**Kick-off memo: hand-launched mapping drone**

Survey offices, farms and quarries need up-to-date maps of large sites, and one person should be able to make them in a morning. We will build a fixed-wing mapping drone with one propeller. It flies a planned route, photographs the ground and lands by itself on its belly.

Targets:
- 1,500 aircraft a year. This is a premium tool: results and reliability come before unit cost.
- Take-off mass 1.4 kg with the standard camera; other cameras weigh up to 380 g.
- 90 minutes in the air on one charge.
- Airspeed up to 25 m/s, and pull-outs at 4 g.
- Span no more than 1.3 m. It comes apart without tools and goes into our backpack, 750 x 500 x 290 mm inside.
- One person throws it by hand. It lands on grass and stubble, and a propeller that touches the ground must not end the day's work.
- It must measure its height above ground from 100 m down to touchdown.
- Light rain, dust and wet grass.

The standard camera is fixed: a body of 48 x 75 x 33 mm, a lens 32 mm across that stands out 20 mm from the large face, and 111 g. It has a USB-C socket in one end and a microSD slot in the other, and draws 4 W at 5 V. It looks straight down. The operator changes it in the field without tools, and every picture must carry the position at the moment of exposure.

Processes and suppliers are open.

## Design

**What 1.4 kg, 4 g and a throw ask for**

At 1.4 kg a 4 g pull-out needs 55 N of lift. The removable wings have about 0.25 of the 0.34 m² of lifting area, so each carries 20 N, about 220 mm out from its root. At a lift coefficient of 0.9 that area stalls near 8.5 m/s, which the throw must nearly reach by itself. Cruise needs about 50 W, so 90 minutes takes 75 Wh.

**No tail, because of the backpack**

A conventional tail sits about 0.6 m behind the wing. With 0.3 m of nose that makes a body of 0.9 m, which needs another joint to fit a 750 mm pack. I choose a tailless aircraft with wings swept 30 degrees, two elevons and a fin at each tip. Span is 1,160 mm. With its struts a wing is about 680 mm long.

The propeller goes at the back, away from the thrower's forward grip and out of the camera's view. On release it passes the hand, so the autopilot holds the motor off until 0.3 s after the throw's push has ended. At 8 m/s that is 2.4 m, several times the way from grip to propeller, and even without lift the aircraft sinks only 0.44 m. That delay has to be tested, first with the propeller off. Battery and electronics sit forward to balance it.

**Foam, and what it weighs**

Foam takes belly landings better than a thin shell, and it makes body and wing shapes in one shot. I use moulded foam of 150 g a litre, charged by weight into closed moulds. Steam-moulded bead foam would be much lighter but needs steam-chest tools.

At this density a solid body and solid wings are too heavy, so they are hollow: 3.3 mm wing skins, 3.6 mm belly, 4.3 mm back. Ribs stand every 36 mm in the wings, and a 3.1 mm panel closes each wing from below. A PP skin about 0.35 mm thick, vacuum-formed, protects the belly.

**Carrying the wings across a full body**

Each wing slides on two carbon tubes, 8 x 6 and 5 x 3.5 mm. Run straight inward, the main tubes would meet 120 mm behind the nose, in the middle of the electronics. Two bent aluminium tubes cross the body instead, one ahead of the battery and one behind the camera. Their bends fix sweep and dihedral.

The front one is 8 x 5 mm 6061-T6. If it took a whole wing load alone, the moment at the bend would be 20 N x 0.33 m = 6.6 N m. With a section modulus of 42.6 mm³ that gives 155 MPa, against 240 at yield. The heaviest camera raises the moment to 9.0 N m and the stress to 210 MPa, where an 8 x 6 tube would reach 262.

Each leg is bonded 40 mm deep into a carbon socket tube, and the wing's strut enters the other end by 67 mm. A nylon clip in the wing top latches 0.7 mm behind the root plate and lets go at a firm pull.

**Elevons without wires in the wing**

Servos in the wings would need an electrical plug at each joint, open to wet grass. I keep both servos in the body, in line with the hinge. A slotted acetal coupling takes a blade on the elevon's root as the wing is pushed home.

At 25 m/s the dynamic pressure is 383 Pa. On 0.0216 m² of elevon, acting 19 mm behind the hinge, it asks about 0.16 N m at full deflection. The servo gives 0.15 N m continuously and 0.4 at peak. Full travel at top speed is brief, so that is enough.

Three PET films, 0.19 mm thick, make the hinge. Over 4 mm of free length, 25 degrees bends them to a 9 mm radius, a strain of 1 %. Both faces under the seam are bevelled 14 degrees, which together with the 0.8 mm seam leaves room for 25 degrees down.

**A propeller that will hit the ground**

The propeller is 210 mm across and its axis lies 43 mm above the ground, so an upright blade reaches 62 mm too low. Legs that long would snag in stubble. Instead, the propeller sits on a short 12 degree cone with driving flats, held by two rubber rings hooked over the hub's screws. A strike tips it off.

The motor gives 0.14 N m continuously, 183 W at 12,500 rpm. It is wound for 950 rpm/V, because at 900 the pack's 14.4 V would turn it 5 % slower. With 152 mm pitch the blades advance at 32 m/s, which leaves slip at 25. Two 4 x 9 x 4 mm bearings, 17 mm apart, carry the shaft, and the rear one takes the 11 N of thrust. From the motor it passes through a collar into two carbon rods, and from these through the tail tray into the rear cross-tube.

**Camera and battery from above**

The camera stands in a housing under its own cover, and its lens looks through a flared hole in the belly. Four pairs of 6 x 3 mm magnets hold the module, so it lifts out by hand on a slack lead. USB carries triggers and position tags; a separate wire marks the exposure.

The pack lies across the body just ahead of the camera: eight 18650 lithium-ion cells, 14.4 V, 7,000 mAh, about 430 g. Two wide, two high and two long, they measure 37 x 37 x 131 mm bare; sense leads, padding and sleeve fill the pack's 44 x 38 x 134. A lithium polymer pack of nearly that size holds only 74.5 Wh, 89 minutes at 50 W with no reserve. Between it and the front cross-tube stands a foam wall, about 8 mm thick in the upper body and 4 mm in the lower one, where a flat flange of the electronics tray backs it.

**Processes at 1,500 a year**

- Most plastic pieces are injection moulded, with draft and mostly with walls of 1 to 1.5 mm: glass-filled nylon for trays, collar and propeller, plain nylon for root plates, horns and clips, ASA for covers in the sun.
- The cross-tubes are bent from stock; carbon tubes are bought and cut.
- The hub is turned from 6061-T6, because it needs threads and a true cone.
- Motor, servos, antennas, laser rangefinder, camera and pack are bought.

**Leads and boards**

Unplugging the battery isolates everything. The controller's power leads run along the right wall, most signal leads along the left. The compass sits in the left wing stub, 170 mm from that power pair. With 22 A in cores 3.3 mm apart, the pair adds about 0.5 microtesla there, 1 % of the earth's field. The battery's own short lead lies nearer, so the compass is to be checked at full throttle. The steel cans of the battery's cells end about 50 mm from it, and the nearest pair of camera magnets sits about 80 mm away, where its field can rival the earth's. So it is to be calibrated with pack, camera and covers in place, and its heading checked with other packs and cameras. If the heading shifts, the compass must move away from the magnets.

The power, autopilot and motor boards are to be varnished, which the model doesn't show yet. Air for the motor controller enters through two standpipes, which stand above the bay's floor.

**Building and mending it**

The belly skin is fused to the lower body. Cross-tubes, sockets and root plates, with their servos already screwed in, are bonded in a jig. Tail tray, motor and electronics stack follow. The upper body is laid alongside while its three leads are plugged in, then closed with four screws. Propeller and wings follow, then battery and camera.

With the upper body off, the motor comes out with its collar after one screw and its plug. The servos' screws are reached through the root plate with the wing off.

**Check against the brief**

- **Mass 1.4 kg: missed.** I estimate 1.6 kg with the standard camera, to be weighed. The foam's density is the cause. Body and wings must be steam-moulded from bead foam, with density and walls worked out to save 0.22 kg; that costs steam-chest tools.
- **Cameras to 380 g: missed on mass.** The aircraft would reach about 1.9 kg. That saving brings it to 1.7, which is the brief's 1.4 plus the 0.27 kg that such a camera adds. Only the standard camera's housing is drawn; the buyer has to give the sizes of the others.
- **90 minutes: missed at 1.6 kg.** The pack holds 8 x 3.6 V x 3.5 Ah = 101 Wh. With a fifth kept in reserve that is 97 minutes at 50 W, the draw at 1.4 kg. At 1.6 kg cruise takes about 50 W x (1.6 / 1.4)^1.5 = 61 W, which leaves 79 minutes, so this target hangs on the saving in foam. With the heaviest camera it is missed even then: 1.7 kg takes 67 W, which leaves 72 minutes. That needs a larger pack, unless the buyer wants 90 minutes with the standard camera only; I have yet to ask. Flight time has to be tested.
- **4 g: to be tested.** At 1.6 kg the front tube, if it carries everything, sees about 177 MPa against 240. At 1.9 kg, with the heaviest camera, 9.0 N m over 42.6 mm³ gives 210 MPa. Struts, foam and bonds are to be load-tested for that mass.
- **25 m/s: to be tested,** and full thrust with it, also on a pack that is down to its reserve.
- **Span: met,** 1,160 mm against 1,300.
- **Backpack: each piece fits** its 750 x 500 x 290 mm: a wing takes about 680 x 285 x 85, the body 485 x 380 x 142; how they nest is to be tested. Nothing needs a tool.
- **Throw, planned route, belly landing by itself and propeller release: to be tested.** At 1.6 kg the stall rises to about 9 m/s, and at 1.9 kg to about 10.
- **Height: to be tested.** The rangefinder is rated for 120 m. At touchdown its window is 17 mm above the ground, so its supplier must state the shortest range; if that is longer, the last stretch needs another sensor.
- **Rain and dust: to be tested.** The motor is open, and the board sockets and the compass board are unvarnished; that board must get varnish too, and the sockets a seal.
- **Camera change: met,** by hand, if every camera has its own housing and cover. Moving a bare camera from one housing to another means undoing four screws. Position at exposure is to be tested.
- **Cost: not costed.**

Balance also needs a check on the finished aircraft. I expect the centre of gravity about 13 mm ahead of the neutral point, which is a small margin. It must first be worked out anew for the bead foam and for a 380 g camera.

The model that follows still lacks the bead foam, the boards' varnish and the sockets' seal, which hold up its release, as does the open question of the larger pack. The motor's delay must pass its test before the first throw with a propeller on.

design.py (build123d, millimetres) builds the pieces and their assembly, and ends with product, the parts list, where each made piece names the folder of its shop programs. Its other words: bodies: what moves as one, the first standing still; joins: how the copies of a body hold; joints: a tree, each at 0 in the pose drawn; holds_by: the pair that keeps a setting, or hand, or load; loose: taken away before the rest moves; cables: drawn only; order: each copy with the way it comes from, and how far; show: about six seconds of the product at work; flexes: a piece that bends as the hinge; bends: pressed aside as the other moves; in_place: wound, tied or threaded where it sits; yearly: how many are made in a year; spec: the ratings, loads, sizes and flows of such a product; drives: what moves each axis; tools: tool points with their payload; balances: it walks, flies, swims or balances. Part 1 of 3:

FILE: design.py
import functools
import math
from bisect import bisect

from build123d import *


# Aircraft frame: x aft from the nose, y to the right wing, z up from the plane of the wing roots.
# Wing frame: c aft along the root plate from its leading edge, s out along the struts, z up.
BELLY = 37  # root plane above the ground
DRAFT, CORE_DRAFT = 1, 0.6
PILOT_HOLE, SMALL_PILOT, SMALL_BOSS = 2.4, 1.85, 4.8  # for screws of 2.9 and 2.2
WALL = 1.5
GAP = 0.3  # seam round covers and plates
BOND, PRESS = 0.1, 0.005  # glue line and a bearing's interference, on a diameter

# Centre body. Rows: x, half width, height above and depth below the root plane, fullness above and below it.
POD = [(0, 0, 0, 0, 2, 2), (10, 34, 15, 11, 2.1, 2), (30, 55, 26, 18, 2.3, 2), (80, 79, 44, 27, 2.9, 2.1), (120, 91, 52, 32, 3.2, 2.4), (165, 100, 54, 34.5, 3.3, 2.8),
       (220, 102, 52, 36, 3.3, 3.2), (275, 98, 47, 36.5, 3.3, 3.3), (325, 86, 42, 34, 3.2, 3.2), (370, 55, 36, 26.5, 2.6, 2.6), (412, 30, 31, 19, 2.3, 2.3), (450, 19, 25, 13, 2, 2)]
NOSE_LIFT, NOSE_RUN = 7, 150
BLEND = 800
STUB_SWEEP, STUB_GROWTH, STUB_END = 0.18, 0.004, -128
HUMP_C, HUMP_LENGTH, HUMP_HEIGHT, HUMP_FOOT = 216, 62, 18, 15
HULL_END = [(0, 420), (30, 420), (60, 406), (84, 396), (120, 340), (198, 205)]
TAIL_EDGE = [(392, 58, 12), (395, 45, 20), (404, 35, 0)]
COLLAR_EDGE = [(404, 29, 3), (411, 19, 8)]
SEAM = [(65, 49, 3), (114, 67, 14), (125, 79, 30), (135, 107, 10), (204, 182, 0), (430, 182, 0)]
CREASE, CREASE_HALF, CREASE_DEPTH = [(145, 105), (175, 107), (205, 106), (235, 102), (267, 96)], 1.5, 0.6  # where pod and wing stub meet
SKIN_INSET, SKIN_SPAN, SKIN_REAR = 1, 166, [(360, 60), (385, 37)]
SKIN_THICK, SKIN_LENS_HOLE, SKIN_LIDAR_HOLE, SKIN_INLET, SKIN_CORNER = 0.35, 48, (33, 23), (25, 12), 5

BACK_WALL, BELLY_WALL, RIB, WING_WALL, PANEL_WALL = 4.3, 3.6, 3.6, 3.3, 3.1
BODY_ROOM = [(69, 45, 3), (116, 63, 10), (129, 78, 20), (139, 105, 8), (196, 160, 4), (318, 90, 4), (322, 64, 4), (348, 50, 10), (384, 22, 4)]
BELLY_RIB_TOP, BELLY_RIBS_X, BELLY_RIBS_Y, BELLY_RIB_SPAN = -22, (108, 140, 246, 295), (-58, 0, 58), (100, 305)
UNDERSIDE = [(211, 504, 4), (58, 403, 4)]
PANEL_FRONT, PANEL_ROOT = 7.5, 0.4
WING_ROOM = [(77, 5), (179.5, 5), (179.5, 397.5), (208, 397.5), (208, 497), (63, 401), (56, 330), (56, 15), (77, 15)]
WING_RIBS, RIB_PITCH, WING_RIB = 13, 36, 3.3
HINGE_CELL, NOSE_CELL, NOSE_WALL = [(192.5, 5), (208, 5), (208, 394), (192.5, 394)], [(16, 5), (40, 5), (40, 160), (35.5, 160)], 3.8
BREATHERS, BREATHER = [(28, 6), (175, 473), (200, 6)], (3, 1.2)  # c and length of the notches that vent the cells to the root

# Wing. Rows of the aerofoil: share of the way to the hinge; top and bottom at the root; top and bottom at the tip.
SWEEP, DIHEDRAL = 30, 3
ROOT_X, ROOT_Y = 174, 189
ROOT_CHORD, HINGE_C, HINGE_Z = 251, 220, 8
EDGE = 3.6  # trailing edge
FOIL = [(0, 0, 0, 0, 0), (0.02, 5.5, 3.5, 3.8, 2.6), (0.08, 12.5, 6.5, 8, 4.6), (0.18, 19, 9, 11.5, 6), (0.33, 22.5, 10.5, 13.5, 7),
        (0.5, 21, 10, 13.5, 6.7), (0.75, 14.5, 7.5, 11.3, 5), (1, HINGE_Z, 4.5, HINGE_Z, 2.5)]
ROOT_TRAIL = 292
TIP_C, TIP_S, TIP_ANGLE, LEDGE = 80, 461, 34, 1.4
TIP_ROWS = [((-54, -27), (211, -27), 1), ((-41, -12), (219, -12), 0.95), ((-27, -4), (225, 0), 0.75)]  # leading and trailing edge from the fin's foot, thickness
TIP_EDGE, TIP_DROOP = ((-20, -1), (240, 15)), 24.5
PANEL_AT, PANEL_SIZE, PANEL_DEPTH = (126, 467), (104, 14), 0.6
DIMPLE, DIMPLE_ROWS, DIMPLE_EDGE = (4, 0.3), (40, 75), 14
FIN_FOOT, FIN_LENGTH, FIN_HEIGHT, FIN_RAKE, FIN_LEAN, FIN_THICK = 8, 225, 56, 13, 19, 6.5
PLATE_EDGE = [(-16, -25, 0), (4, -19, 15), (15, -8, 25), (178, -8, 40), (196, -11, 4), (200, -15, 4), (232, -15, 15), (244, -9, 10), (ROOT_CHORD, -9, 0)]
PLATE_PROUD, PLATE_DEPTH, PLATE_WALL, WEB = 0.4, 27, 1, 1.2

# Elevon, in the hinge frame: x aft from the hinge line, z = 0 its top face.
REFLEX, TRAVEL, BEVEL, HINGE_GAP = 4, 25, 14, 0.8
ELEVON_ROWS = [(28, 35), (70, 46), (115, 61), (440, 57)]  # s, chord
ELEVON_END, ELEVON_SKEW, ELEVON_THICK = 392, 33, [(0, 12.4), (500, 10.4)]
END_BEVEL = 16  # of the wing's face beside the elevon's outer end
HINGE_S, FILM = (47, 205, 368), (24, 19, 0.19)
FILM_RELIEF = (4, 0.5)  # width over which the film bends freely, and room under it
HORN_START, HORN_END, HORN_HUB = 0.6, 30, 10
HORN_POCKETS = [[(2.4, -1.6), (6, -1.6), (6, -10), (4.5, -10.4)], [(13, -1.6), (28, -1.6), (28, -3.6), (13, -8)]]
BLADE = (9, 3, 5.5)  # width, thickness, length
TORQUE_ROD, TORQUE_X, TORQUE_Z = (4, 3, 340), 9.5, -5.8

# Frame of carbon tubes and two bent aluminium joiners (outside, bore)
MAIN_STRUT, MAIN_C, MAIN_Z, MAIN_SPAN = (8, 6), 48, 2, (-68, 270)
REAR_STRUT, REAR_C, REAR_Z, REAR_SPAN = (5, 3.5), 186, 2, (-26, 394)
SOCKET, SOCKET_LENGTH, TAIL_ROD = (10, 8.1), 108, (5, 3)
FRONT_JOINER, FRONT_BEND, FRONT_END = (8, 5), 32, MAIN_SPAN[0] - 1
REAR_JOINER, REAR_BEND = (6.35, 5.15), 26
JOINER_EDGE = 0.2
FRONT_X, REAR_X, TAIL_ROD_Y = 156, 317, 12
MAIN_BOSS, REAR_BOSS = 20, 20
CLIP_C, CLIP_CAP, CLIP_TOP, CLIP_Z = 62, (22, 11), 22.4, 14
TONGUE, BARB, HEEL, TUNNEL = (6, 1.6, 14), 0.8, 1, 10

# Elevon drive, along the hinge line
SERVO, SERVO_OFFSET, SERVO_TOP = (23, 12, 24), 5.5, -16
LUG_S, LUG_PITCH, LUG_THICK, LUG_SEAT = -19, 28.5, 3, -10
SPLINE, SPLINE_S = (5, 21, 3), -13  # 21-tooth servo spline
COUPLING_D, COUPLING_PLAY = 10, 0.35

# Propeller drive, along the thrust line from the motor's base
THRUST_Z, MOTOR_X = 6, 429
MOTOR_D, MOTOR_LENGTH, MOTOR_BASE, SHAFT_D = 28, 26, 4, 4
MOTOR_HOLES = [(8, 0), (-8, 0), (0, 9.5), (0, -9.5)]  # 16 x 19 motor cross
BEARING, BEARING_Z = (4, 9, 4), (0, 17)  # 684
COLLAR_FRONT, COLLAR_REAR, COLLAR_WALL, BULKHEAD = (-27, 35, 26.5), (9, 20.5, 20.5), 1.2, 2.5  # z, half width, half height
VENT_R, VENT, KEYHOLE = 10.3, (10, 3.5), 5.6  # the keyhole passes the motor's plug
ROD_SOCKET, COLLAR_TONGUE, COLLAR_SCREW_X = 15, (9, 3.7, 404), 407.5  # width, thickness and front end of the tongue
HUB_D, HUB_LENGTH, HUB_EDGE, HUB_SCREW_Z, FLATS = 15, 13, 0.5, 6, 3.2
SPIGOT_D, SPIGOT_LENGTH, SPIGOT_TAPER, SPIGOT_EDGE = 9.5, 2.5, 12, 0.3  # a short cone: it centres the propeller, and a ground strike tips it off
SPIGOT_FLATS, FLATS_PLAY, PROP_CORE = 7, 0.05, 6
PROP_BOSS, BLADE_Z, PROP_PITCH, PROP_ANGLE = (14, 13), 5, 152, 3
PROP_ROWS = [(5, 9, 4.2), (15, 12, 3.8), (25, 19, 3.2), (35, 24, 2.8), (45, 25, 2.5), (55, 24, 2.2), (65, 22, 1.9), (75, 19, 1.7), (85, 15, 1.5), (95, 11, 1.3), (105, 6, 1.1)]  # radius, chord, thickness
BAND_CORD = 1.8

# Covers: half outlines (x, y, corner radius)
COVER, SEAT_PLAY = 1.2, 0.03
DECK = [(80, 51, 1.5), (151, 69, 1.5), (151, 21, 1), (161, 21, 1)]
BATTERY_COVER = [(162, 70, 1.5), (220, 72, 1.5), (220, 20, 1), (231, 20, 1.5)]
CAMERA_COVER = [(235, 70, 1.5), (322, 62, 2), (322, 25, 4), (339, 15, 7)]
CAMERA_TAB = (311, 345, -40, 40)  # here the camera's cover is a full wall thick
COVER_RIDGES, RIDGE = [((238, 51), (319, 38)), ((238, 60), (319, 51))], (1.2, 0.4)  # width, height
THUMB, THUMB_DEPTH = (14, 18), 5  # scoops in the tabs of deck and battery cover, under the edge of the next cover
BEACON_X, BEACON, LED_X = 375, (37, 20), 377
GNSS_AT, GNSS_D, GNSS_SEAT, GNSS_TOP, SMA, SMA_FLATS = (119, 37), 24, 47, 88, 6.35, 8  # SMA, 1/4-36
RADIO_AT, RADIO_D, RADIO_SEAT, RADIO_TOP = (137.5, -32), 8, 51, 105
PITOT_AT, PITOT_SEAT, PITOT_TOP, PITOT_FOOT, PITOT_SCREWS = (108, -30), 41, 93, (45, 12), 17.5
MAST_ROOT, MAST_TIP, MAST_FLANGE, PORT_X, HOSE = (17.5, 7.6), (14.4, 6.2), (22, 10.6), 3.9, (4.8, 2.4)
MAST_BORE, HOSE_BARB, LAMP_WAY, SENSOR_RISER = 4.4, 3, (13.6, 8.4), 6
MAGNET, CAMERA_MAGNET = (5, 2), (6, 3)
BATTERY_MAGNETS = [(166.2, 50), (166.2, -50), (225.5, 15.5), (225.5, -15.5)]
CAMERA_MAGNETS = [(250, 59), (250, -59), (308, 52), (308, -52)]

# Bays and what they hold
NOSE_BAY = [(86, 45, 5), (147, 62, 5)]
BATTERY, BATTERY_X, BATTERY_FLOOR, BATTERY_HEAD, BATTERY_HEAD_Y = (44, 134, 38), 197, -8, (34, 52, 12), 38
CAMERA, CAMERA_X, LENS = (48, 75, 33), 269, (32, 20)
HOUSING, HOUSING_LUGS, HOUSING_SPIGOT = (50.6, 77.6, 36), [(247, 44), (302, 36), (302, -36), (247, -44)], (35.2, 4)
LENS_HOLE, LENS_FLARE, CAMERA_GUIDE = 35.5, 9, (24, 14)  # y and width of the guides ahead of the housing
CAMERA_PORT_Z, NOTCH, CARD = 24, (16, 10), (11.4, 1.2, 15)  # width and floor of the housing's notches; slot for a microSD card
USB_SHELL, USB_MATED, USB_GRIP = (8.25, 2.4, 6.65), 6.2, (12, 9, 16)  # USB Type-C
TRENCH_Y, TRENCH_X, TRENCH_STEP, TRENCH_FLOOR = (38, 58), (96, 308), (132, -11), -22
TAIL_BAY, TAIL_FLOOR, TAIL_ROOF = [(302, 34, 3), (311, 34, 1), (311, 58, 3), (341, 58, 4), (352, 38, 20), (386, 21, 4)], -16, 22.5
INLET_AT, INLET, OUTLET, DUCT_FLOOR = (326, 42), (22, 9), (390, 403, 12), -12
LEAD_NOTCH, CRASH_WALL, TRAY_END, TRAY_FLANGE = (163.5, -26.5, -12), 8, 170.5, (62, 8)
FRONT_SCREW, REAR_SCREW, FOAM_GRIP, FOAM_SQUEEZE, BODY_WASHER = (166.6, 35), (303, 20), 6.5, 0.3, (2.7, 8, 0.8)
COMPASS_AT, COMPASS_BOARD, COMPASS_Z = (220, -118), (14, 22), -6  # in the left wing stub, far from the motor's current
STACK_X, STACK_BOARD, STACK_HOLES, PCB, DAMPER, STANDOFF = 117, (54, 68), (46, 58), 1.6, 6, 11
ESC_X, ESC_BOARD, ESC_HOLES, ESC_POST = 351, (54, 32), (47, 25), 5.5
LIDAR_X, LIDAR, LIDAR_TOP, LIDAR_SCREWS, WINDOW = 357, (30, 20, 16), -3, 20, 0.8

# Connectors: width, height, depth of the socket; length of the plug outside it. Places on the boards
GH, GH5, XT30, MR30, XT60 = (8.2, 4.2, 5, 2.5), (9.5, 4.2, 5, 2.5), (10.2, 5.2, 10, 7), (11.8, 5.2, 9, 7), (15.6, 8.2, 8, 16)
UFL = (2, 1.25, 1.6, 4)  # U.FL: diameter and height of the socket, height and start of the plug's cable
CAMERA_PORT, LEFT_PORTS, SERVO_PORT, POWER_PORT, PACK_PORT, COMPASS_PORT = -14.2, (-4, 5.5, 15), -13, 9, -17, 4
LINK_AT, LINK = (-22, 0), (5, 20.3, 8.5)
COAX_PADS = [(13, 28), (23, -11)]
ESC_PADS, SIGNAL_PORT, BEACON_PORT = [(-15.5, 3), (-23, 3)], -11, -11
POWER_CORE, SIGNAL_CORE, LOOP_Z = 3, 0.9, 33  # 16 and 28 AWG, over the silicone
WIRE_HOLE, PIN_HOLE, XT30_PITCH, MR30_PITCH = 2.15, 1.9, 5, 3.5
XT30_PINS = [(POWER_PORT + k * XT30_PITCH / 2, STACK_BOARD[1] / 2 - XT30[2]) for k in (-1, 1)]
PACK_PINS = [(STACK_BOARD[0] / 2 - XT30[2], PACK_PORT + k * XT30_PITCH / 2) for k in (-1, 1)]
MR30_PINS = [(ESC_BOARD[0] / 2 - MR30[2], k * MR30_PITCH) for k in (-1, 0, 1)]

SIN, COS = math.sin(math.radians(SWEEP)), math.cos(math.radians(SWEEP))
UP, DOWN = (0, 0, 1), (0, 0, -1)
BASE = (Align.CENTER, Align.CENTER, Align.MIN)
HANG = (Align.CENTER, Align.CENTER, Align.MAX)


def slope(degrees):
    return math.tan(math.radians(degrees))


def fair(rows, column):
    """A fair curve through one column of rows that start with a round nose: a natural spline over the root of the first column."""
    u, v = [math.sqrt(r[0]) for r in rows], [r[column] for r in rows]
    bend, carry = [0.0] * len(u), [0.0] * len(u)
    for i in range(1, len(u) - 1):
        share = (u[i] - u[i - 1]) / (u[i + 1] - u[i - 1])
        pivot = share * bend[i - 1] + 2
        turn = (v[i + 1] - v[i]) / (u[i + 1] - u[i]) - (v[i] - v[i - 1]) / (u[i] - u[i - 1])
        bend[i], carry[i] = (share - 1) / pivot, (6 * turn / (u[i + 1] - u[i - 1]) - share * carry[i - 1]) / pivot
    for i in range(len(u) - 2, -1, -1):
        bend[i] = bend[i] * bend[i + 1] + carry[i]

    def at(x):
        t = math.sqrt(max(x, 0))
        i = min(bisect(u, t), len(u) - 1)
        step = u[i] - u[i - 1]
        a = (u[i] - t) / step
        return a * v[i - 1] + (1 - a) * v[i] + ((a**3 - a) * bend[i - 1] + ((1 - a) ** 3 - 1 + a) * bend[i]) * step**2 / 6
    return at


def ramp(rows, x):
    i = min(max(bisect([r[0] for r in rows], x), 1), len(rows) - 1)
    (a, p), (b, q) = rows[i - 1], rows[i]
    return p + (q - p) * (x - a) / (b - a)


def rounded(corners, z, grow=0.0, radius=0.0):
    """An outline at height z through corners (x, y) or (x, y, radius), moved outward by grow."""
    at = [Vector(c[0], c[1], z) for c in corners]
    turn = math.copysign(1, sum(a.cross(b).Z for a, b in zip(at, at[1:] + at[:1])))
    ends = []
    for k, corner in enumerate(corners):
        a, b = (at[k] - at[k - 1]).normalized(), (at[(k + 1) % len(at)] - at[k]).normalized()
        angle = math.atan2(a.cross(b).Z, a.dot(b))
        point = at[k] + (a + b).normalized().cross(Vector(0, 0, turn)) * grow / math.cos(angle / 2)
        r = corner[2] if len(corner) > 2 else radius
        r = r and max(r + grow * math.copysign(1, angle * turn), 0.2)
        run = r * math.tan(abs(angle) / 2)
        ends.append((point - a * run, a, point + b * run))
    edges = []
    for (start, way, end), (onward, _, _) in zip(ends, ends[1:] + ends[:1]):
        edges += ([Edge.make_tangent_arc(start, way, end)] if start != end else []) + [Edge.make_line(end, onward)]
    return Wire(edges)


def prism(corners, z, reach, draft=DRAFT, radius=0.0, grow=0.0):
    """From the outline at z to the height reach (or to two heights), narrowing by draft degrees; a negative draft widens."""
    levels = sorted({z, *(reach if isinstance(reach, tuple) else (reach,))})
    return Solid.make_loft([rounded(corners, h, grow - abs(h - z) * slope(draft), radius) for h in levels], ruled=True)


def oblong(x0, x1, y0, y1):
    return [(x0, y0), (x1, y0), (x1, y1), (x0, y1)]


def centred(x, y, size):
    return oblong(x - size[0] / 2, x + size[0] / 2, y - size[1] / 2, y + size[1] / 2)


def pattern(size, x=0):
    return centred(x, 0, size)


def on_side(corners, side):
    return [(c[0], side * c[1], *c[2:]) for c in corners]


def both_sides(half):
    return [*half, *on_side(half, -1)[::-1]]


def rod(a, b, d, draft=0.0):
    """A round of diameter d at a that runs to b, narrowing by draft degrees."""
    plane, length = Plane(Vector(a), z_dir=Vector(b) - Vector(a)), (Vector(b) - Vector(a)).length
    return Solid.make_cone(d / 2, d / 2 - length * slope(draft), length, plane) if draft else Solid.make_cylinder(d / 2, length, plane)


def post(x, y, z, reach, d, draft=DRAFT):
    return rod((x, y, z), (x, y, reach), d, draft)


def trough(a, b, d, reach):
    """A round-bottomed groove for a tube from a to b, open upward (or downward) by reach, with draft."""
    a, b = Vector(a), Vector(b)
    along = (b - a).normalized()
    across = along.cross(Vector(UP)).normalized()
    ends = []
    for at, out in ((a, -1), (b, 1)):
        way = (Vector(0, 0, math.copysign(1, reach)) + along * out * slope(2 * DRAFT)).normalized()
        half, flare = across * d / 2, across * abs(reach) * slope(1.5 * DRAFT)
        mouth = [at + half, at + half + flare + way * abs(reach), at - half - flare + way * abs(reach), at - half]
        ends.append(Wire([Edge.make_three_point_arc(at - half, at - way * d / 2, at + half), *lines(mouth)]))
    return Solid.make_loft(ends, ruled=True)


def lines(points):
    return [Edge.make_line(p, q) for p, q in zip(points, points[1:])]


def curve(points):
    return Edge.make_spline(points, parameters=list(range(len(points))))


def plan(c, s, *rest):
    """A place in the right wing's frame, seen from above in the aircraft's."""
    return (ROOT_X + c * COS + s * SIN, ROOT_Y - c * SIN + s * COS, *rest)


def plan_box(c0, c1, s0, s1, side):
    return on_side([plan(*p) for p in oblong(c0, c1, s0, s1)], side)


def wing_frame(side):
    tilt = math.radians(DIHEDRAL)
    return Location(Plane((ROOT_X, side * ROOT_Y, 0), (COS, -side * SIN, 0), (-SIN * math.sin(tilt), -side * COS * math.sin(tilt), math.cos(tilt))))


def on_wing(c, s, z, side=1):
    return (wing_frame(side) * Pos(c, side * s, z)).position


def tip_frame(side):
    return Pos(TIP_C, side * TIP_S, 0) * Rot(0, 0, side * TIP_ANGLE)


def crossing(c, z, x):
    """The s at which a strut's line meets the joiner's middle at x."""
    return (x - on_wing(c, 0, z).X) / SPAN_WAY.X


SPAN_WAY = on_wing(0, 1, 0) - on_wing(0, 0, 0)
FRONT_S, REAR_S = crossing(MAIN_C, MAIN_Z, FRONT_X), crossing(REAR_C, REAR_Z, REAR_X)
FRONT_NODE, REAR_NODE = on_wing(MAIN_C, FRONT_S, MAIN_Z), on_wing(REAR_C, REAR_S, REAR_Z)
SOCKET_S = -WEB - SOCKET_LENGTH
AXIS_Z = HINGE_Z - FILM[2] / 2
TUNNEL_Z = CLIP_Z + (TONGUE[1] - BARB - 0.1) / 2
HINGE_FRAME = Pos(HINGE_C, 0, HINGE_Z) * Rot(0, REFLEX, 0)
THRUST_FRAME = Location(Plane((MOTOR_X, 0, THRUST_Z), (0, 1, 0), (1, 0, 0)))
TAIL_TRAY_Z = round(REAR_NODE.Z + REAR_JOINER[0] / 2 + BOND + WALL, 1)
TAIL_ROD_X = (round(REAR_X + REAR_JOINER[0] / 2 + WALL) + 0.5, MOTOR_X - BULKHEAD)
POWER_Z = DAMPER
PILOT_Z = POWER_Z + PCB + STANDOFF
ESC_Z = TAIL_TRAY_Z + ESC_POST
SADDLE_TOP = round(FRONT_NODE.Z + FRONT_JOINER[0] / 2 + WALL, 1)
BATTERY_FRONT, BATTERY_REAR = BATTERY_X - BATTERY[0] / 2, BATTERY_X + BATTERY[0] / 2
MAGNETS = [(x, y, size) for places, size in ((BATTERY_MAGNETS, MAGNET), (CAMERA_MAGNETS, CAMERA_MAGNET)) for x, y in places]
SPACER = FOAM_GRIP - FOAM_SQUEEZE
LUG_C = [HINGE_C - SERVO_OFFSET + k * LUG_PITCH / 2 for k in (-1, 1)]

pod_width, pod_top, pod_bottom, top_fullness, bottom_fullness = (fair(POD, k) for k in range(1, 6))
root_top, root_bottom, tip_top, tip_bottom = (fair(FOIL, k) for k in range(1, 5))
CHORD_SHARES = [(k / 6) ** 2 * 0.09 if k < 6 else 0.09 + (k - 6) * 0.91 / 28 for k in range(1, 35)]


# The body's skin: pod and wing stubs are blended in the square of their height, which is negative outside them.
def blend(a, b, width=BLEND):
    return max(a, b) + max(width - abs(a - b), 0) ** 3 / (6 * width**2)


def pod_square(x, y, side, grow):
    x = max(x + grow * max(1 - x / 80, 0), 1e-3)
    swell = grow * min(1, math.sqrt(x / 30))
    high = (pod_top if side > 0 else pod_bottom)(x) + swell
    return high**2 * (1 - (abs(y) / (pod_width(x) + swell)) ** (top_fullness if side > 0 else bottom_fullness)(x))


def stub_square(c, s, side, grow, hump=HUMP_HEIGHT):
    nose, foil = STUB_SWEEP * s - grow, root_top if side > 0 else root_bottom
    if c < nose:
        return (c - nose) * 8
    high = foil((c - nose) / (HINGE_C - nose)) if c < HINGE_C else max(ramp([(HINGE_C, foil(1)), (ROOT_CHORD, EDGE / 2)], c), EDGE / 2)
    high = high * (1 - STUB_GROWTH * min(s, 10) * (0.5 if side > 0 else 1)) + grow * min(1, math.sqrt((c - nose) / 6))
    return blend(high**2, hump**2 * (1 - abs(2 * (c - HUMP_C) / HUMP_LENGTH) ** 3), 150) if side > 0 else high**2


def skin_square(x, y, side, grow=0.0):
    dx, dy = x - ROOT_X, abs(y) - ROOT_Y
    c, s = dx * COS - dy * SIN, dx * SIN + dy * COS
    return blend(pod_square(x, y, side, grow), stub_square(c, s, side, grow) - max(STUB_END - s, 0) ** 2 / 2)


def lift(x):
    return NOSE_LIFT * max(1 - x / NOSE_RUN, 0) ** 2


def skin(x, y, side=1, grow=0.0):
    return lift(x) + side * math.sqrt(max(skin_square(x, y, side, grow), 0))


def leading_edge(y, side, grow):
    ahead, behind = -grow, ROOT_X + 20
    for _ in range(30):
        middle = (ahead + behind) / 2
        ahead, behind = (ahead, middle) if skin_square(middle, y, side, grow) > 0 else (middle, behind)
    return behind


@functools.cache
def hull(grow=0.0):
    """The centre body, lofted across the span; grow moves its skin outward."""
    sections = []
    for y in range(-198, 199, 6):
        nose, chin = leading_edge(y, 1, grow), leading_edge(y, -1, grow)
        tail = sum(ramp(HULL_END, abs(y + d)) for d in (-8, -4, 0, 4, 8)) / 5 + 4 * grow
        top = [Vector(nose + f * (tail - nose), y, skin(nose + f * (tail - nose), y, 1, grow)) for f in CHORD_SHARES]
        bottom = [Vector(nose + f * (tail - nose), y, skin(chin + f * (tail - chin), y, -1, grow)) for f in CHORD_SHARES]
        points = [*top[::-1], Vector(nose, y, lift(nose)), *bottom]
        sections.append(Wire([curve(points), Edge.make_line(points[-1], points[0])]))
    return Solid.make_loft(sections)


@functools.cache
def crown(drop=0.0):
    """All that lies under the body's back, lowered by drop: the covers are cut from it."""
    sections = []
    for x in range(66, 403, 14):
        points = [Vector(x, y, skin(x, y) - drop) for y in (pod_width(x) * k / 7.5 for k in range(-6, 7))]
        sections.append(Wire([curve(points), *lines([points[-1], Vector(x, 110 - drop, -drop), Vector(x, drop - 110, -drop), points[0]])]))
    return Solid.make_loft(sections)


def lining(side, wall):
    """All that lies inside the body's back (side 1) or belly (side -1) by a wall's thickness."""
    ball = [(Vector(wall * math.sin(tilt), 0).rotate(Axis.Z, turn), wall * math.cos(tilt)) for tilt in (0.1, 0.4, 0.7, 1, 1.3) for turn in range(0, 360, 45)]
    sections = []
    for x in range(60, 397, 12):
        points = [Vector(x, y, side * min(side * skin(x + p.X, y + p.Y, side) - rise for p, rise in ball)) for y in range(-180, 181, 10)]
        sections.append(Wire([curve(points), *lines([points[-1], Vector(x, 180, -side * 60), Vector(x, -180, -side * 60), points[0]])]))
    return Solid.make_loft(sections)


def chine(drop):
    """All that lies under the body's widest line, lowered by drop."""
    start, end = Vector(-NOSE_RUN / 2, -260, NOSE_LIFT * 1.5**2 - drop), Vector(NOSE_RUN, -260, -drop)
    rest = [end, Vector(500, -260, -drop), Vector(500, -260, -90), Vector(start.X, -260, -90), start]
    return Solid.extrude(Face(Wire([Edge.make_bezier(start, Vector(NOSE_RUN / 4, -260, -drop), end), *lines(rest)])), (0, 520, 0))


def body_outline():
    return both_sides([(-30, 150, 0), *(plan(*p) for p in PLATE_EDGE), *TAIL_EDGE, *COLLAR_EDGE])


@functools.cache
def body_blank():
    return (hull() & prism(body_outline(), 0, (-50, 70), DRAFT / 2, grow=-BOND / 2)).solid()


def cover_plate(corners, thick=COVER):
    return ((prism(corners, 20, 70, 0) & crown()) - crown(thick)).solid()


def cover_seat(corners, thick=COVER):
    return (prism(corners, 20, 70, 0, grow=GAP) - crown(thick + SEAT_PLAY)).solid()


def beside_tab(drop, grow=0.0):
    """All that lies under the camera's cover, except under its thicker tab."""
    return crown(drop) - prism(oblong(*CAMERA_TAB), 20, 70, 0, 3, grow)


def under_cover(*features):
    return [(feature & crown(COVER / 2)).solid() for feature in features]


def thumb_scoop(cover, wall=0.0):
    x = cover[-1][0]
    return prism(centred(x, 0, THUMB), round(skin(x, 0)) - THUMB_DEPTH - wall, 70, -DRAFT, THUMB[0] / 2 - 0.5, wall)


def magnet_z(x, y, size):
    """Where a cover's magnet meets the body's."""
    return round(skin(x, y) - COVER - size[1] - 1, 1)


def beacon_outline():
    (length, width), x = BEACON, BEACON_X
    return both_sides([(x - length / 2, width * 0.4, 7), (x, width * 0.53, 60), (x + length / 2, width * 0.36, 6.4)])


def battery_bay():
    return prism(centred(BATTERY_X, 0, BATTERY), BATTERY_FLOOR, 70, -DRAFT / 2, 3, 0.2)


def lower_pockets():
    """What is sunk into the lower body from above."""
    def sunk(corners, floor, radius=2):
        return prism(corners, floor, 45, -DRAFT, radius)

    pockets = [battery_bay(), sunk(pattern((STACK_BOARD[0] + 8, 2 * TRENCH_Y[0] + 4), STACK_X), -7),
               sunk(oblong(STACK_X, TRAY_END + 0.2, -TRENCH_Y[0] - 3, TRENCH_Y[0] + 3), -12.5),
               sunk(both_sides(TAIL_BAY), TAIL_FLOOR), sunk(oblong(LIDAR_X, MOTOR_X, -OUTLET[2] / 2, OUTLET[2] / 2), DUCT_FLOOR),
               prism(centred(*COMPASS_AT, COMPASS_BOARD), COMPASS_Z, 2, -DRAFT, 2, BOND / 2)]
    for side in (1, -1):
        pockets += [sunk(on_side(oblong(TRENCH_STEP[0], TRENCH_X[1], *TRENCH_Y), side), TRENCH_FLOOR, 4),
                    sunk(on_side(oblong(TRENCH_X[0], FRONT_X - 12, TRENCH_Y[0] + 1, TRENCH_Y[1] - 1), side), TRENCH_STEP[1], 4),
                    trough((LIDAR_X, side * TAIL_ROD_Y, REAR_NODE.Z), (MOTOR_X, side * TAIL_ROD_Y, REAR_NODE.Z), TAIL_ROD[0] + BOND, 6),
                    trough(on_wing(MAIN_C, FRONT_S, MAIN_Z, side), on_wing(MAIN_C, 2, MAIN_Z, side), SOCKET[0] + BOND, 14),
                    trough(on_wing(MAIN_C, -MAIN_BOSS - 1, MAIN_Z, side), on_wing(MAIN_C, 3, MAIN_Z, side), SOCKET[0] + 2 * WALL + 1.4, 12),
                    prism(plan_box(REAR_C - 7.5, REAR_C + 7.5, REAR_S - 12, 1 - REAR_BOSS, side), -4.5, 8, -DRAFT, 2),
                    trough(on_wing(REAR_C, REAR_S, REAR_Z, side), on_wing(REAR_C, 2, REAR_Z, side), REAR_JOINER[0] + 2 * WALL + 1.2, 8),
                    prism(plan_box(REAR_C, LUG_C[1] + 4, SERVO_TOP - SERVO[2] - 2, SERVO_TOP + 4, side), -1.2, 6, -DRAFT, 2)]
    return pockets


@functools.cache
def lower_hollow():
    """The room between the lower body's ribs, bulkheads and beds."""
    def standing(corners, radius=1.5, grow=0.0, top=3):
        return prism(corners, top, -45, -DRAFT / 2, radius, grow)

    ribs = [standing(centred(BATTERY_X, 0, BATTERY), 4, RIB + 0.3) - prism(oblong(BATTERY_FRONT + 1, BATTERY_REAR - 1, 4 - BATTERY[1] / 2, BATTERY[1] / 2 - 4), 4, -46, DRAFT / 2, 3),
            post(CAMERA_X, 0, 1, -45, LENS_HOLE + 2 * RIB, -LENS_FLARE), standing(centred(LIDAR_X, 0, LIDAR), 3, RIB + GAP + 0.3),
            standing(centred(*COMPASS_AT, COMPASS_BOARD), 2, RIB + BOND, COMPASS_Z + PCB)]
    ribs += [standing(centred(x, 0, (RIB, 2 * TRENCH_Y[1] + 40)), top=BELLY_RIB_TOP) for x in BELLY_RIBS_X]
    ribs += [standing(oblong(*BELLY_RIB_SPAN, y - RIB / 2, y + RIB / 2), top=BELLY_RIB_TOP - 1) for y in BELLY_RIBS_Y]
    for side in (1, -1):
        ribs += [standing(centred((SEAM[0][0] + REAR_SCREW[0]) / 2 - 4, side * STACK_HOLES[1] / 2, (REAR_SCREW[0] - SEAM[0][0], RIB))),
                 standing(plan_box(MAIN_C - 9, MAIN_C + 9, -MAIN_BOSS - 22, 0, side)), standing(centred(INLET_AT[0], side * INLET_AT[1], INLET), 2, RIB)]
    return (prism(both_sides(BODY_ROOM), 2, -44) & lining(-1, BELLY_WALL)).cut(*ribs).solids()


def upper_recess():
    return prism(both_sides(SEAM), 0, 70, -DRAFT / 2, grow=BOND / 2)


def belly_holes():
    """Lens, LiDAR and cooling air. The inlets rise as standpipes beside the motor controller, and the propeller draws on the outlet."""
    inlets = [prism(centred(INLET_AT[0], side * INLET_AT[1], INLET), TAIL_FLOOR + 1, -45, -DRAFT, 2) for side in (1, -1)]
    outlet = prism(oblong(*OUTLET[:2], 0.5 - OUTLET[2] / 2, OUTLET[2] / 2 - 0.5), DUCT_FLOOR + 1, -45, -DRAFT, 2)
    return [post(CAMERA_X, 0, 1.5, -45, LENS_HOLE, -LENS_FLARE), prism(centred(LIDAR_X, 0, LIDAR), TAIL_FLOOR + 1, -45, -DRAFT, 2, GAP), *inlets, outlet]


def make_lower_body():
    with BuildPart() as body:
        add(body_blank())
        add(upper_recess(), mode=Mode.SUBTRACT)
        add(lower_hollow(), mode=Mode.SUBTRACT)
        add(lower_pockets(), mode=Mode.SUBTRACT)
        add(belly_holes(), mode=Mode.SUBTRACT)
    return body.part


def upper_reliefs():
    """What is sunk into the upper body from below."""
    def raised(corners, roof, radius=2):
        return prism(corners, roof, -3, -DRAFT, radius)

    reliefs = [raised(both_sides([(REAR_X + 5, 36), (TAIL_BAY[4][0], 36), (TAIL_BAY[5][0], 20), (MOTOR_X, 17)]), TAIL_ROOF),
               raised(oblong(REAR_SCREW[0] - 12, REAR_X + 8, -REAR_SCREW[1] - 10, REAR_SCREW[1] + 10), TAIL_TRAY_Z),
               raised(oblong(REAR_X - 7.5, REAR_X + 7.5, -REAR_NODE.Y - 3, REAR_NODE.Y + 3), 7.5),
               raised(centred(FRONT_X, 0, (FRONT_JOINER[0] + 2 * WALL + 2 * GAP, 2 * FRONT_SCREW[1] + 20)), SADDLE_TOP + GAP)]
    for side in (1, -1):
        reliefs += [trough(on_wing(MAIN_C, FRONT_S, MAIN_Z, side), on_wing(MAIN_C, 2, MAIN_Z, side), SOCKET[0] + 0.6, -12),
                    raised(plan_box(MAIN_C - 8.5, CLIP_C + 6.5, -MAIN_BOSS - 1, 3, side), CLIP_Z + TONGUE[1] + 2),
                    raised(plan_box(REAR_C - 7.5, REAR_C + 14, REAR_S - 8, 3, side), 7.2),
                    raised(plan_box(LUG_C[0] - 4, LUG_C[1] + 4, SERVO_TOP - SERVO[2] - 12, 3, side), AXIS_Z + SERVO[1] / 2 - 0.4)]
    return reliefs


def body_screws():
    """x, y and the height of the frame's face under each screw that holds the upper body."""
    return [(x, side * y, z) for (x, y), z in ((FRONT_SCREW, 0), (REAR_SCREW, TAIL_TRAY_Z)) for side in (1, -1)]


def camera_guides():
    """The camera's housing stands between two T-ribs on the battery's bay and the blocks of the rear screws."""
    (y, width), front, rear, half = CAMERA_GUIDE, CAMERA_X - HOUSING[0] / 2, CAMERA_X + HOUSING[0] / 2, BODY_WASHER[1] / 2 + GAP + RIB - 0.2
    outlines = [(oblong(BATTERY_REAR + 2, front, y - RIB / 2, y + RIB / 2), 1), (oblong(front - RIB - 2 * GAP, front + 3, y - width / 2, y + width / 2), 1.5),
                (oblong(rear - 6, REAR_SCREW[0] + half, REAR_SCREW[1] - half, REAR_SCREW[1] + half), 5)]
    return [prism(on_side(outline, side), -3, 70, -DRAFT / 2, radius) for outline, radius in outlines for side in (1, -1)]


@functools.cache
def upper_hollow():
    """The room round the upper body's battery bay, crash wall, screw wells, camera guides, scoops and magnet seats."""
    hanging = [prism(centred(BATTERY_X, 0, BATTERY), -3, 70, -DRAFT / 2, 3, RIB + 0.3), *camera_guides(),
               prism(oblong(BATTERY_FRONT - CRASH_WALL, BATTERY_FRONT + 3, -FRONT_SCREW[1], FRONT_SCREW[1]), -3, 70, -DRAFT / 2)]
    hanging += [post(x, y, -3, 70, BODY_WASHER[1] + 2 * (GAP + RIB) - 0.4, -DRAFT / 2) for x, y, _ in body_screws()[:2]]
    hanging += [thumb_scoop(cover, RIB) for cover in (DECK, BATTERY_COVER)]
    hanging += [post(x, y, magnet_z(x, y, size) - size[1] - RIB, 70, size[0] + 10, -DRAFT) for x, y, size in MAGNETS]
    return (prism(both_sides(BODY_ROOM), -2, 60) & lining(1, BACK_WALL)).cut(*hanging).solids()


def upper_openings():
    """What passes through the upper body from above: the three bays, the beacon's hole, and the screws' wells and holes.
    The battery's lead is laid forward into a notch, clear of the pack; the nose bay has a notch for the pitot's well, and the camera's bay for its lugs and plug."""
    rim, plug_y = HOUSING[2] - 3, -CAMERA[1] / 2 - USB_GRIP[1] / 2
    openings = [prism(both_sides(NOSE_BAY), -1, 70, -DRAFT / 2), battery_bay(), prism(centred(CAMERA_X, 0, HOUSING), -1, 70, -DRAFT, 4, GAP),
                post(LED_X, 0, TAIL_ROOF - 1, 70, 9, -DRAFT), prism(oblong(LEAD_NOTCH[0], BATTERY_FRONT + 3, *LEAD_NOTCH[1:]), -1, 70, -DRAFT / 2, 2),
                prism(centred(CAMERA_X, plug_y, USB_GRIP), rim, 70, -DRAFT, 2, 3), *(prism(lug_outline(*lug), rim, 70, -DRAFT, 3, 1.4) for lug in HOUSING_LUGS)]
    openings.append(prism(pitot_outline(), -1, 70, -DRAFT / 2, 1, WALL + GAP))
    for x, y, z in body_screws():
        openings += [post(x, y, z + FOAM_GRIP, 70, BODY_WASHER[1] + 2 * GAP, -DRAFT / 2), post(x, y, z - 1, z + FOAM_GRIP + 1, SMALL_BOSS + GAP, -DRAFT)]
    return openings


def lug_outline(x, y):
    """From a screw of the camera's cover into the side or the rear of the housing."""
    if abs(y) > HOUSING[1] / 2:
        return centred(x, y - math.copysign(2.5, y), (7.6, 12.6))
    return centred(x - 4, y, (15.6, 7.6))


def crease(side):
    """A fine V-groove along the foot of the pod, which runs out at both ends."""
    path, depths, sections = curve([Vector(p) for p in CREASE]), [-CREASE_DEPTH / 2, *[CREASE_DEPTH] * 7, -CREASE_DEPTH / 2], []
    for k, depth in enumerate(depths):
        x, y, _ = path @ (k / (len(depths) - 1))
        rims = [(x, side * (y + run), skin(x, y + run) + 2 * CREASE_DEPTH - depth) for run in (-2 * CREASE_HALF, 2 * CREASE_HALF)]
        sections.append(Wire.make_polygon([(x, side * y, skin(x, y) - depth), rims[0], (x, side * y, skin(x, y) + 6), rims[1]]))
    return Solid.make_loft(sections)


def make_upper_body():
    with BuildPart() as body:
        add(body_blank())
        add(prism(both_sides(SEAM), 0, 70, DRAFT / 2), mode=Mode.INTERSECT)
        add([cover_seat(outline) for outline in (both_sides(DECK), both_sides(BATTERY_COVER), beacon_outline())], mode=Mode.SUBTRACT)
        add(cover_seat(both_sides(CAMERA_COVER), WALL) - beside_tab(COVER + SEAT_PLAY, GAP), mode=Mode.SUBTRACT)
        add(upper_hollow(), mode=Mode.SUBTRACT)
        add(upper_reliefs(), mode=Mode.SUBTRACT)
        add(upper_openings(), mode=Mode.SUBTRACT)
        add([thumb_scoop(DECK), thumb_scoop(BATTERY_COVER), crease(1), crease(-1)], mode=Mode.SUBTRACT)
        seats = [(x, y, magnet_z(x, y, size), *size) for x, y, size in MAGNETS]
        add([post(x, y, z, 70, d + 3, -DRAFT) + post(x, y, z + 1, z - height, d + BOND, 0) for x, y, z, d, height in seats], mode=Mode.SUBTRACT)
    return body.part


def skin_outline():
    """The belly skin seen from above: arcs just inside the body's widest line, and straight edges beside the root plates."""
    def inside_chine(y):
        before, at, after = (Vector(leading_edge(y + d, 1, 0), y + d) for d in (-1, 0, 1))
        return at + (after - before).normalized().cross(Vector(UP)) * SKIN_INSET
    nose = [inside_chine(y) for y in range(-100, 101, 10)]
    rest = [inside_chine(SKIN_SPAN), *(Vector(*corner) for corner in both_sides(SKIN_REAR)), inside_chine(-SKIN_SPAN)]
    return Wire([*(Edge.make_three_point_arc(*nose[k:k + 3]) for k in range(0, len(nose) - 1, 2)), *lines([nose[-1], *rest, nose[0]])])


def make_belly_skin():
    with BuildPart() as shell:
        add(hull(SKIN_THICK + BOND / 2))
        add(Solid.extrude(Pos(0, 0, -60) * Face(skin_outline()), (0, 0, 80)), mode=Mode.INTERSECT)
        add(chine(0), mode=Mode.INTERSECT)
        add(hull(BOND / 2), mode=Mode.SUBTRACT)
        with BuildSketch():
            with Locations((CAMERA_X, 0)):
                Circle(SKIN_LENS_HOLE / 2)
            with Locations((LIDAR_X, 0)):
                RectangleRounded(*SKIN_LIDAR_HOLE, SKIN_CORNER)
            with Locations((INLET_AT[0], 0)), GridLocations(0, 2 * INLET_AT[1], 1, 2):
                RectangleRounded(*SKIN_INLET, SKIN_CORNER)
        extrude(amount=-60, mode=Mode.SUBTRACT)
    return shell.part


# Wings
def wing_section(nose, tail, top, bottom, land=EDGE / 2):
    """An aerofoil from nose to tail: curved up to the hinge line, straight behind it."""
    run = (tail - nose) * ((HINGE_C - nose.X) / (tail.X - nose.X))
    shares = [(k / 12) ** 2 for k in range(1, 13)]
    over = [nose + run * f + Vector(0, 0, top(f)) for f in shares]
    under = [nose + run * f - Vector(0, 0, bottom(f)) for f in shares]
    return Wire([curve([*over[::-1], nose, *under]), *lines([under[-1], tail - Vector(0, 0, land), tail + Vector(0, 0, land), over[-1]])])


def at_tip(x, y, z=0):
    return (tip_frame(1) * Pos(x, y, z)).position


def droop_plane():
    """The middle of the flat tip extension."""
    nose, tail = (at_tip(*p) for p in TIP_ROWS[-1][:2])
    return Plane(nose, tail - nose, (tail - nose).cross(at_tip(*TIP_EDGE[1], -TIP_DROOP) - nose))


def wing_sections():
    tip = [wing_section(at_tip(*nose), at_tip(*tail), lambda f: full * tip_top(f), lambda f: full * tip_bottom(f)) for nose, tail, full in TIP_ROWS]
    return [wing_section(Vector(0, -1), Vector(ROOT_TRAIL, -1), root_top, root_bottom), *tip]


@functools.cache
def main_span(z):
    """The straight part of the wing, moved up by z: its skins are cut with it."""
    return Pos(0, 0, z) * Solid.make_loft(wing_sections()[:2], ruled=True)


def underside(root):
    return [(PANEL_FRONT, root, 0.5), (UNDERSIDE[0][0], root, 0.5), *UNDERSIDE]


def panel_seat():
    return (prism(underside(-PANEL_ROOT), 0, -14, -DRAFT, grow=BOND) - main_span(PANEL_WALL + BOND / 2)).solid()


def wing_cells():
    """The hollows between the ribs, ahead of the hinge and in the nose, all open to the panel."""
    def cell(corners, wall):
        return (prism(corners, -12, 25, DRAFT / 2, 1) & main_span(-wall)).solid()

    ribs = [prism(oblong(MAIN_C, HINGE_C, k * RIB_PITCH, k * RIB_PITCH + WING_RIB), -13, 26, -DRAFT / 2) for k in range(1, WING_RIBS + 1)]
    return [*cell(WING_ROOM, WING_WALL).cut(*ribs).solids(), cell(HINGE_CELL, WING_WALL), cell(NOSE_CELL, NOSE_WALL)]


def breathers():
    width, depth = BREATHER
    return [(prism(oblong(c - width / 2, c + width / 2, -0.5, end), -14, 3, 0) - main_span(PANEL_WALL + depth)).solid() for c, end in BREATHERS]


def dimple(at, normal=UP):
    return Solid.make_sphere(DIMPLE[0], Plane(Vector(at) + Vector(normal) * (DIMPLE[0] - DIMPLE[1]), x_dir=Vector(normal), z_dir=Vector(normal).cross(Vector(0, 1, 0))))


def wing_dimples():
    """Two rows along the leading edge and one along the hinge, a dimple over each rib but the two outermost."""
    nose = at_tip(*TIP_ROWS[0][0])
    stations = [k * RIB_PITCH + WING_RIB / 2 for k in range(1, WING_RIBS - 1)]
    places = [(c, s) for s in stations for c in (*(s * nose.X / nose.Y + row for row in DIMPLE_ROWS), (REAR_C + HINGE_C) / 2 - DIMPLE_EDGE)]
    return [dimple(*main_span(0).find_intersection_points(Axis((c, s, 40), DOWN))[0]) for c, s in places]


@functools.cache
def wing_blank():
    sections = wing_sections()
    plane = droop_plane()
    half = EDGE / 2 / abs(plane.z_dir.Z)
    edge = [p - Vector(0, 0, (p - plane.origin).dot(plane.z_dir) / plane.z_dir.Z) for p in (at_tip(*p) for p in TIP_EDGE)]
    sections.append(wing_section(*edge, *[lambda f: half * math.tanh(9 * math.sqrt(f))] * 2, half))
    return Solid.make_loft(sections, ruled=True)


def elevon_cutout():
    """Bevelled along the hinge, and under the seam at the skewed outer end, where the lowered elevon swings in."""
    def outline(z):
        c = HINGE_C - HINGE_GAP / 2 - (HINGE_Z - z) * slope(BEVEL)
        end = [(x, ELEVON_END + HINGE_GAP + (x - HINGE_C) * slope(ELEVON_SKEW) + (HINGE_Z - z - (x - HINGE_C) * slope(REFLEX)) * slope(END_BEVEL))
               for x in (ROOT_TRAIL + 10 - z / 20, c)]
        return rounded([(c, z / 20 - 9), (end[0][0], z / 20 - 9), *end], z)
    return Solid.make_loft([outline(-15), outline(HINGE_Z + 2)], ruled=True)


STRUTS = [(MAIN_C, MAIN_Z, MAIN_STRUT[0], MAIN_SPAN[1]), (REAR_C, REAR_Z, REAR_STRUT[0], REAR_SPAN[1])]


def wing_grooves():
    return [trough((c, -4, z), (c, end + 0.5, z), d + BOND, -18) for c, z, d, end in STRUTS]


def film_seat(s):
    seat, deep = (Rot(0, 0, SWEEP) * prism(centred(0, 0, FILM), -depth, 4, 0, 1, 0.2) for depth in (FILM[2], FILM[2] + FILM_RELIEF[1]))
    return Pos(0, s, 0) * (seat + (deep & prism(centred(0, 0, (FILM_RELIEF[0], 2 * FILM[0])), 5, -5, 0))).solid()

def make_right_wing():
    with BuildPart() as wing:
        add(wing_blank())
        add(prism(oblong(-20, 400, BOND, 700), 0, (-40, 40), DRAFT / 2), mode=Mode.INTERSECT)
        panel = Pos(*PANEL_AT) * Rot(0, 0, SWEEP) * prism(centred(0, 0, PANEL_SIZE), 3, 20, 0, PANEL_SIZE[1] / 2 - 0.5)
        add(panel - Pos(0, 0, -PANEL_DEPTH) * wing_blank(), mode=Mode.SUBTRACT)
        add(elevon_cutout(), mode=Mode.SUBTRACT)
        add(tip_frame(1) * prism(oblong(0, FIN_LENGTH + 30, -FIN_FOOT, 40), LEDGE, 30, -DRAFT, grow=BOND / 2), mode=Mode.SUBTRACT)  # seat of the fin
        add([HINGE_FRAME * film_seat(s) for s in HINGE_S], mode=Mode.SUBTRACT)
        add(prism(oblong(HINGE_C - HORN_HUB / 2 - 1, HINGE_C + 3, -3, 6), AXIS_Z - HORN_HUB / 2 - 1, 20, -DRAFT), mode=Mode.SUBTRACT)  # room for the horn's hub
        add(prism(oblong(CLIP_C - CLIP_CAP[0] / 2, CLIP_C + CLIP_CAP[0] / 2, -8, CLIP_CAP[1] + GAP), CLIP_Z, 30, -DRAFT, CLIP_CAP[1] * 0.7, BOND / 2), mode=Mode.SUBTRACT)
        add(wing_dimples(), mode=Mode.SUBTRACT)
        add(panel_seat(), mode=Mode.SUBTRACT)
        add(wing_cells(), mode=Mode.SUBTRACT)
        add(breathers(), mode=Mode.SUBTRACT)
        add(wing_grooves(), mode=Mode.SUBTRACT)
    return wing.part


def make_right_wing_panel():
    with BuildPart() as panel:
        add(prism(underside(PANEL_ROOT), 0, -14, -DRAFT))
        add(main_span(PANEL_WALL), mode=Mode.SUBTRACT)
        for c, z, d, end in STRUTS:  # beds that close the grooves under the struts
            add(prism(oblong(c - d / 2, c + d / 2, PANEL_ROOT + 1, end), z - 0.42 * d, -13, -DRAFT))
            add(rod((c, 0, z), (c, end + 0.4, z), d + BOND), mode=Mode.SUBTRACT)
        add(main_span(0), mode=Mode.INTERSECT)
    return panel.part


def fin_sections():
    """Front and rear section of the fin: outer foot, outer shoulder, ridge, inner shoulder, knee, inner foot, keel."""
    top, inner = FIN_HEIGHT * slope(FIN_LEAN), -FIN_FOOT
    front = [(0, 0.1), (0.7, 2.5), (-4.5, 7), (inner + 0.6, 6.8), (inner, 6), (inner, 0.1), (inner / 2, 0)]
    rear = [(0, 0.1), (top, FIN_HEIGHT), (top - FIN_THICK / 3, FIN_HEIGHT + 2.2), (top - FIN_THICK, FIN_HEIGHT + 1), (inner, 4), (inner, 0.1), (inner / 2, 0)]
    return [Vector(0, y, z) for y, z in front], [Vector(FIN_LENGTH + z * slope(FIN_RAKE), y, z) for y, z in rear]


def make_right_fin():
    with BuildPart() as fin:
        add(Solid.make_loft([Wire.make_polygon(section) for section in fin_sections()], ruled=True))
    return fin.part


def elevon_section(s, chord, inset=0.0):
    nose, thick = HINGE_GAP / 2, ramp(ELEVON_THICK, s)
    corners = [(nose + inset, -inset), (chord - inset, -inset), (chord - 0.4 - inset, inset - EDGE + 0.4), (nose + thick * slope(BEVEL) + inset, inset - thick)]
    return Wire.make_polygon([(x, s, z) for x, z in corners])


def elevon_groove():
    return trough((TORQUE_X, 0, TORQUE_Z), (TORQUE_X, TORQUE_ROD[2] + 4.5, TORQUE_Z), TORQUE_ROD[0] + BOND, -10)


def make_right_elevon():
    with BuildPart() as elevon:
        add(Solid.make_loft([elevon_section(*row) for row in ELEVON_ROWS], ruled=True))
        ends = [(-10, HORN_END), (80, HORN_END), (80, ELEVON_END + 80 * slope(ELEVON_SKEW)), (-10, ELEVON_END - 10 * slope(ELEVON_SKEW))]
        add(prism(ends, 1, -20, DRAFT), mode=Mode.INTERSECT)
        add([film_seat(s) for s in HINGE_S], mode=Mode.SUBTRACT)
        add([dimple((ramp(ELEVON_ROWS, k * RIB_PITCH) - DIMPLE_EDGE, k * RIB_PITCH, 0)) for k in range(2, WING_RIBS - 1)], mode=Mode.SUBTRACT)
        add(elevon_groove(), mode=Mode.SUBTRACT)
    return elevon.part


def make_right_horn():
    axis, start = -FILM[2] / 2, HORN_START
    with BuildPart() as horn:
        add(Solid.make_loft([elevon_section(start, ELEVON_ROWS[0][1] + 0.3, -0.1), elevon_section(HORN_END, ELEVON_ROWS[0][1] + 0.3, 0.2)], ruled=True))
        add(rod((0, start, axis), (0, start + 4, axis), HORN_HUB, DRAFT))
        with BuildSketch(Plane.XZ.offset(-start)):  # blade that enters the coupling
            with Locations((0, axis)):
                Rectangle(BLADE[0], BLADE[1])
        extrude(amount=BLADE[2] + start, taper=0.5)
        chamfer(horn.faces().sort_by(Axis.Y)[0].edges(), 0.6)
        add(rod((TORQUE_X, 4, TORQUE_Z), (TORQUE_X, HORN_END + 1, TORQUE_Z), TORQUE_ROD[0] + BOND, -0.5), mode=Mode.SUBTRACT)
        add([Rot(90, 0, 0) * prism(pocket, -start - 2, -HORN_END - 1, -0.5, 0.5) for pocket in HORN_POCKETS], mode=Mode.SUBTRACT)
    return horn.part


def make_hinge_film():
    with BuildPart() as film:
        with BuildSketch():
            RectangleRounded(FILM[0], FILM[1], 1)
        extrude(amount=FILM[2])
    return film.part


def make_wing_clip():
    width, thick, length = TONGUE
    with BuildPart() as clip:
        cap = [(-CLIP_CAP[0] / 2, GAP, 0.8), (CLIP_CAP[0] / 2, GAP, 0.8), *((k * CLIP_CAP[0] / 2, CLIP_CAP[1] + GAP, CLIP_CAP[1] * 0.7) for k in (1, -1))]
        add(prism(cap, 0, CLIP_TOP - CLIP_Z))
        add(prism(cap, -1, CLIP_TOP - CLIP_Z - WALL, grow=-WALL), mode=Mode.SUBTRACT)
        with BuildSketch(Plane.YZ):  # tongue and barb; the heel bears on the tunnel's floor and keeps the barb up
            with BuildLine():
                Polyline((1, 0), (0, 0), (-0.2, -HEEL), (-1.2, -HEEL), (-2.6, 0), (-length, 0), (-length, thick - 0.6),
                         (-TUNNEL - 1.2, thick + BARB), (-TUNNEL - 0.5, thick + BARB), (-TUNNEL, thick), (1, thick), close=True)
            make_face()
        extrude(amount=width / 2, both=True)
    return clip.part


def plate_section(s, grow, hump, end=ROOT_CHORD, start=0.0):
    nose = STUB_SWEEP * s - PLATE_PROUD + start
    chords = [nose + (end - s * 0.02 - nose) * f for f in CHORD_SHARES]
    tilt = -s * slope(DIHEDRAL)

    def height(c, side):
        high = math.sqrt(stub_square(c, s, side, PLATE_PROUD, hump)) + grow
        if side < 0:
            high = max(high - tilt, math.sqrt(stub_square(c - STUB_SWEEP * s * max(1 - c / HINGE_C, 0), 0, side, PLATE_PROUD)) + grow - s * slope(DRAFT))
        return side * (high + tilt * (side > 0)) * min(1, math.sqrt((c - nose) / 1.5))
    points = [*(Vector(c, s, height(c, 1)) for c in chords[::-1]), Vector(nose, s, 0), *(Vector(c, s, height(c, -1)) for c in chords)]
    return Wire([curve(points), Edge.make_line(points[-1], points[0])])


def plate_room():
    return Solid.make_loft([plate_section(s, -PLATE_WALL, hump, ROOT_CHORD - 2, 2.5) for s, hump in ((-WEB, HUMP_FOOT + 0.3), (-PLATE_DEPTH - 1, HUMP_HEIGHT + 2))], ruled=True)


def plate_side():
    """All that lies outboard of the root plate's inner edge, in the wing's frame."""
    edge = [(-60, PLATE_EDGE[0][1], 0), *PLATE_EDGE, (ROOT_CHORD + 50, PLATE_EDGE[-1][1] + 1, 0), (ROOT_CHORD + 50, 60, 0), (-60, 60, 0)]
    return wing_frame(1).inverse() * prism([plan(*p) for p in edge], -60, 60, 0)


PLATE_SOCKETS = [(MAIN_C, MAIN_Z, SOCKET[0], MAIN_BOSS), (REAR_C, REAR_Z, REAR_JOINER[0], REAR_BOSS)]


def make_right_root_plate():
    inboard = -WEB + 0.5
    with BuildPart() as plate:
        add(Solid.make_loft([plate_section(0, 0, HUMP_FOOT), plate_section(-PLATE_DEPTH, 0, HUMP_HEIGHT + 2)], ruled=True))
        add(plate_side(), mode=Mode.INTERSECT)
        add(plate_room(), mode=Mode.SUBTRACT)
        # sockets for the frame, bush of the coupling, pillars of the servo with wells for its screws, and tunnel of the clip
        add([*(rod((c, -depth, z), (c, inboard, z), d + 2 * WALL, -DRAFT) for c, z, d, depth in PLATE_SOCKETS),
             rod((HINGE_C, -8, AXIS_Z), (HINGE_C, inboard, AXIS_Z), COUPLING_D + 2 * WALL, -0.5),
             *(rod((c, s, AXIS_Z), (c, inboard, AXIS_Z), d, -DRAFT) for c in LUG_C for s, d in ((LUG_S, 4.6), (LUG_SEAT - WALL, 6.6)))])
        with BuildSketch(Plane.XZ.offset(-inboard)):
            with Locations((CLIP_C, TUNNEL_Z)):
                RectangleRounded(TONGUE[0] + 3.2, TONGUE[1] + BARB + 3.2, 1)
        extrude(amount=TUNNEL + inboard, taper=0.5)
        with BuildSketch(Plane.XZ.offset(TUNNEL)):
            with Locations((CLIP_C, TUNNEL_Z)):
                Rectangle(TONGUE[0] + 0.3, TONGUE[1] + BARB + 0.3)
        extrude(amount=-TUNNEL - 1, taper=-0.5, mode=Mode.SUBTRACT)
        add([*(rod((c, -WEB, z), (c, -depth - 1, z), d + BOND, -0.5) for c, z, d, depth in PLATE_SOCKETS),
             *(rod((c, -WEB - 1, z), (c, 1, z), d + 0.2) for c, z, d, _ in STRUTS),
             rod((HINGE_C, SPLINE_S - 1, AXIS_Z), (HINGE_C, 1, AXIS_Z), COUPLING_D + COUPLING_PLAY, 0.5),
             *(rod((c, s, AXIS_Z), (c, 1, AXIS_Z), d, -CORE_DRAFT) for c in LUG_C for s, d in ((LUG_S - 1, 2.2), (LUG_SEAT, 4.3)))], mode=Mode.SUBTRACT)
        for c, z, d in ((MAIN_C, MAIN_Z, MAIN_STRUT[0]), (REAR_C, REAR_Z, REAR_STRUT[0]), (HINGE_C, AXIS_Z, COUPLING_D)):
            add(rod((c, -0.7, z), (c, 0.5, z), d, -40), mode=Mode.SUBTRACT)  # lead-ins
    return plate.part


def mirrored(make):
    with BuildPart() as piece:
        add(make())
        mirror(about=Plane.XZ, mode=Mode.REPLACE)
    return piece.part


def make_left_wing():
    return mirrored(make_right_wing)


def make_left_wing_panel():
    return mirrored(make_right_wing_panel)


def make_left_fin():
    return mirrored(make_right_fin)


def make_left_elevon():
    return mirrored(make_right_elevon)


def make_left_horn():
    return mirrored(make_right_horn)


def make_left_root_plate():
    return mirrored(make_right_root_plate)
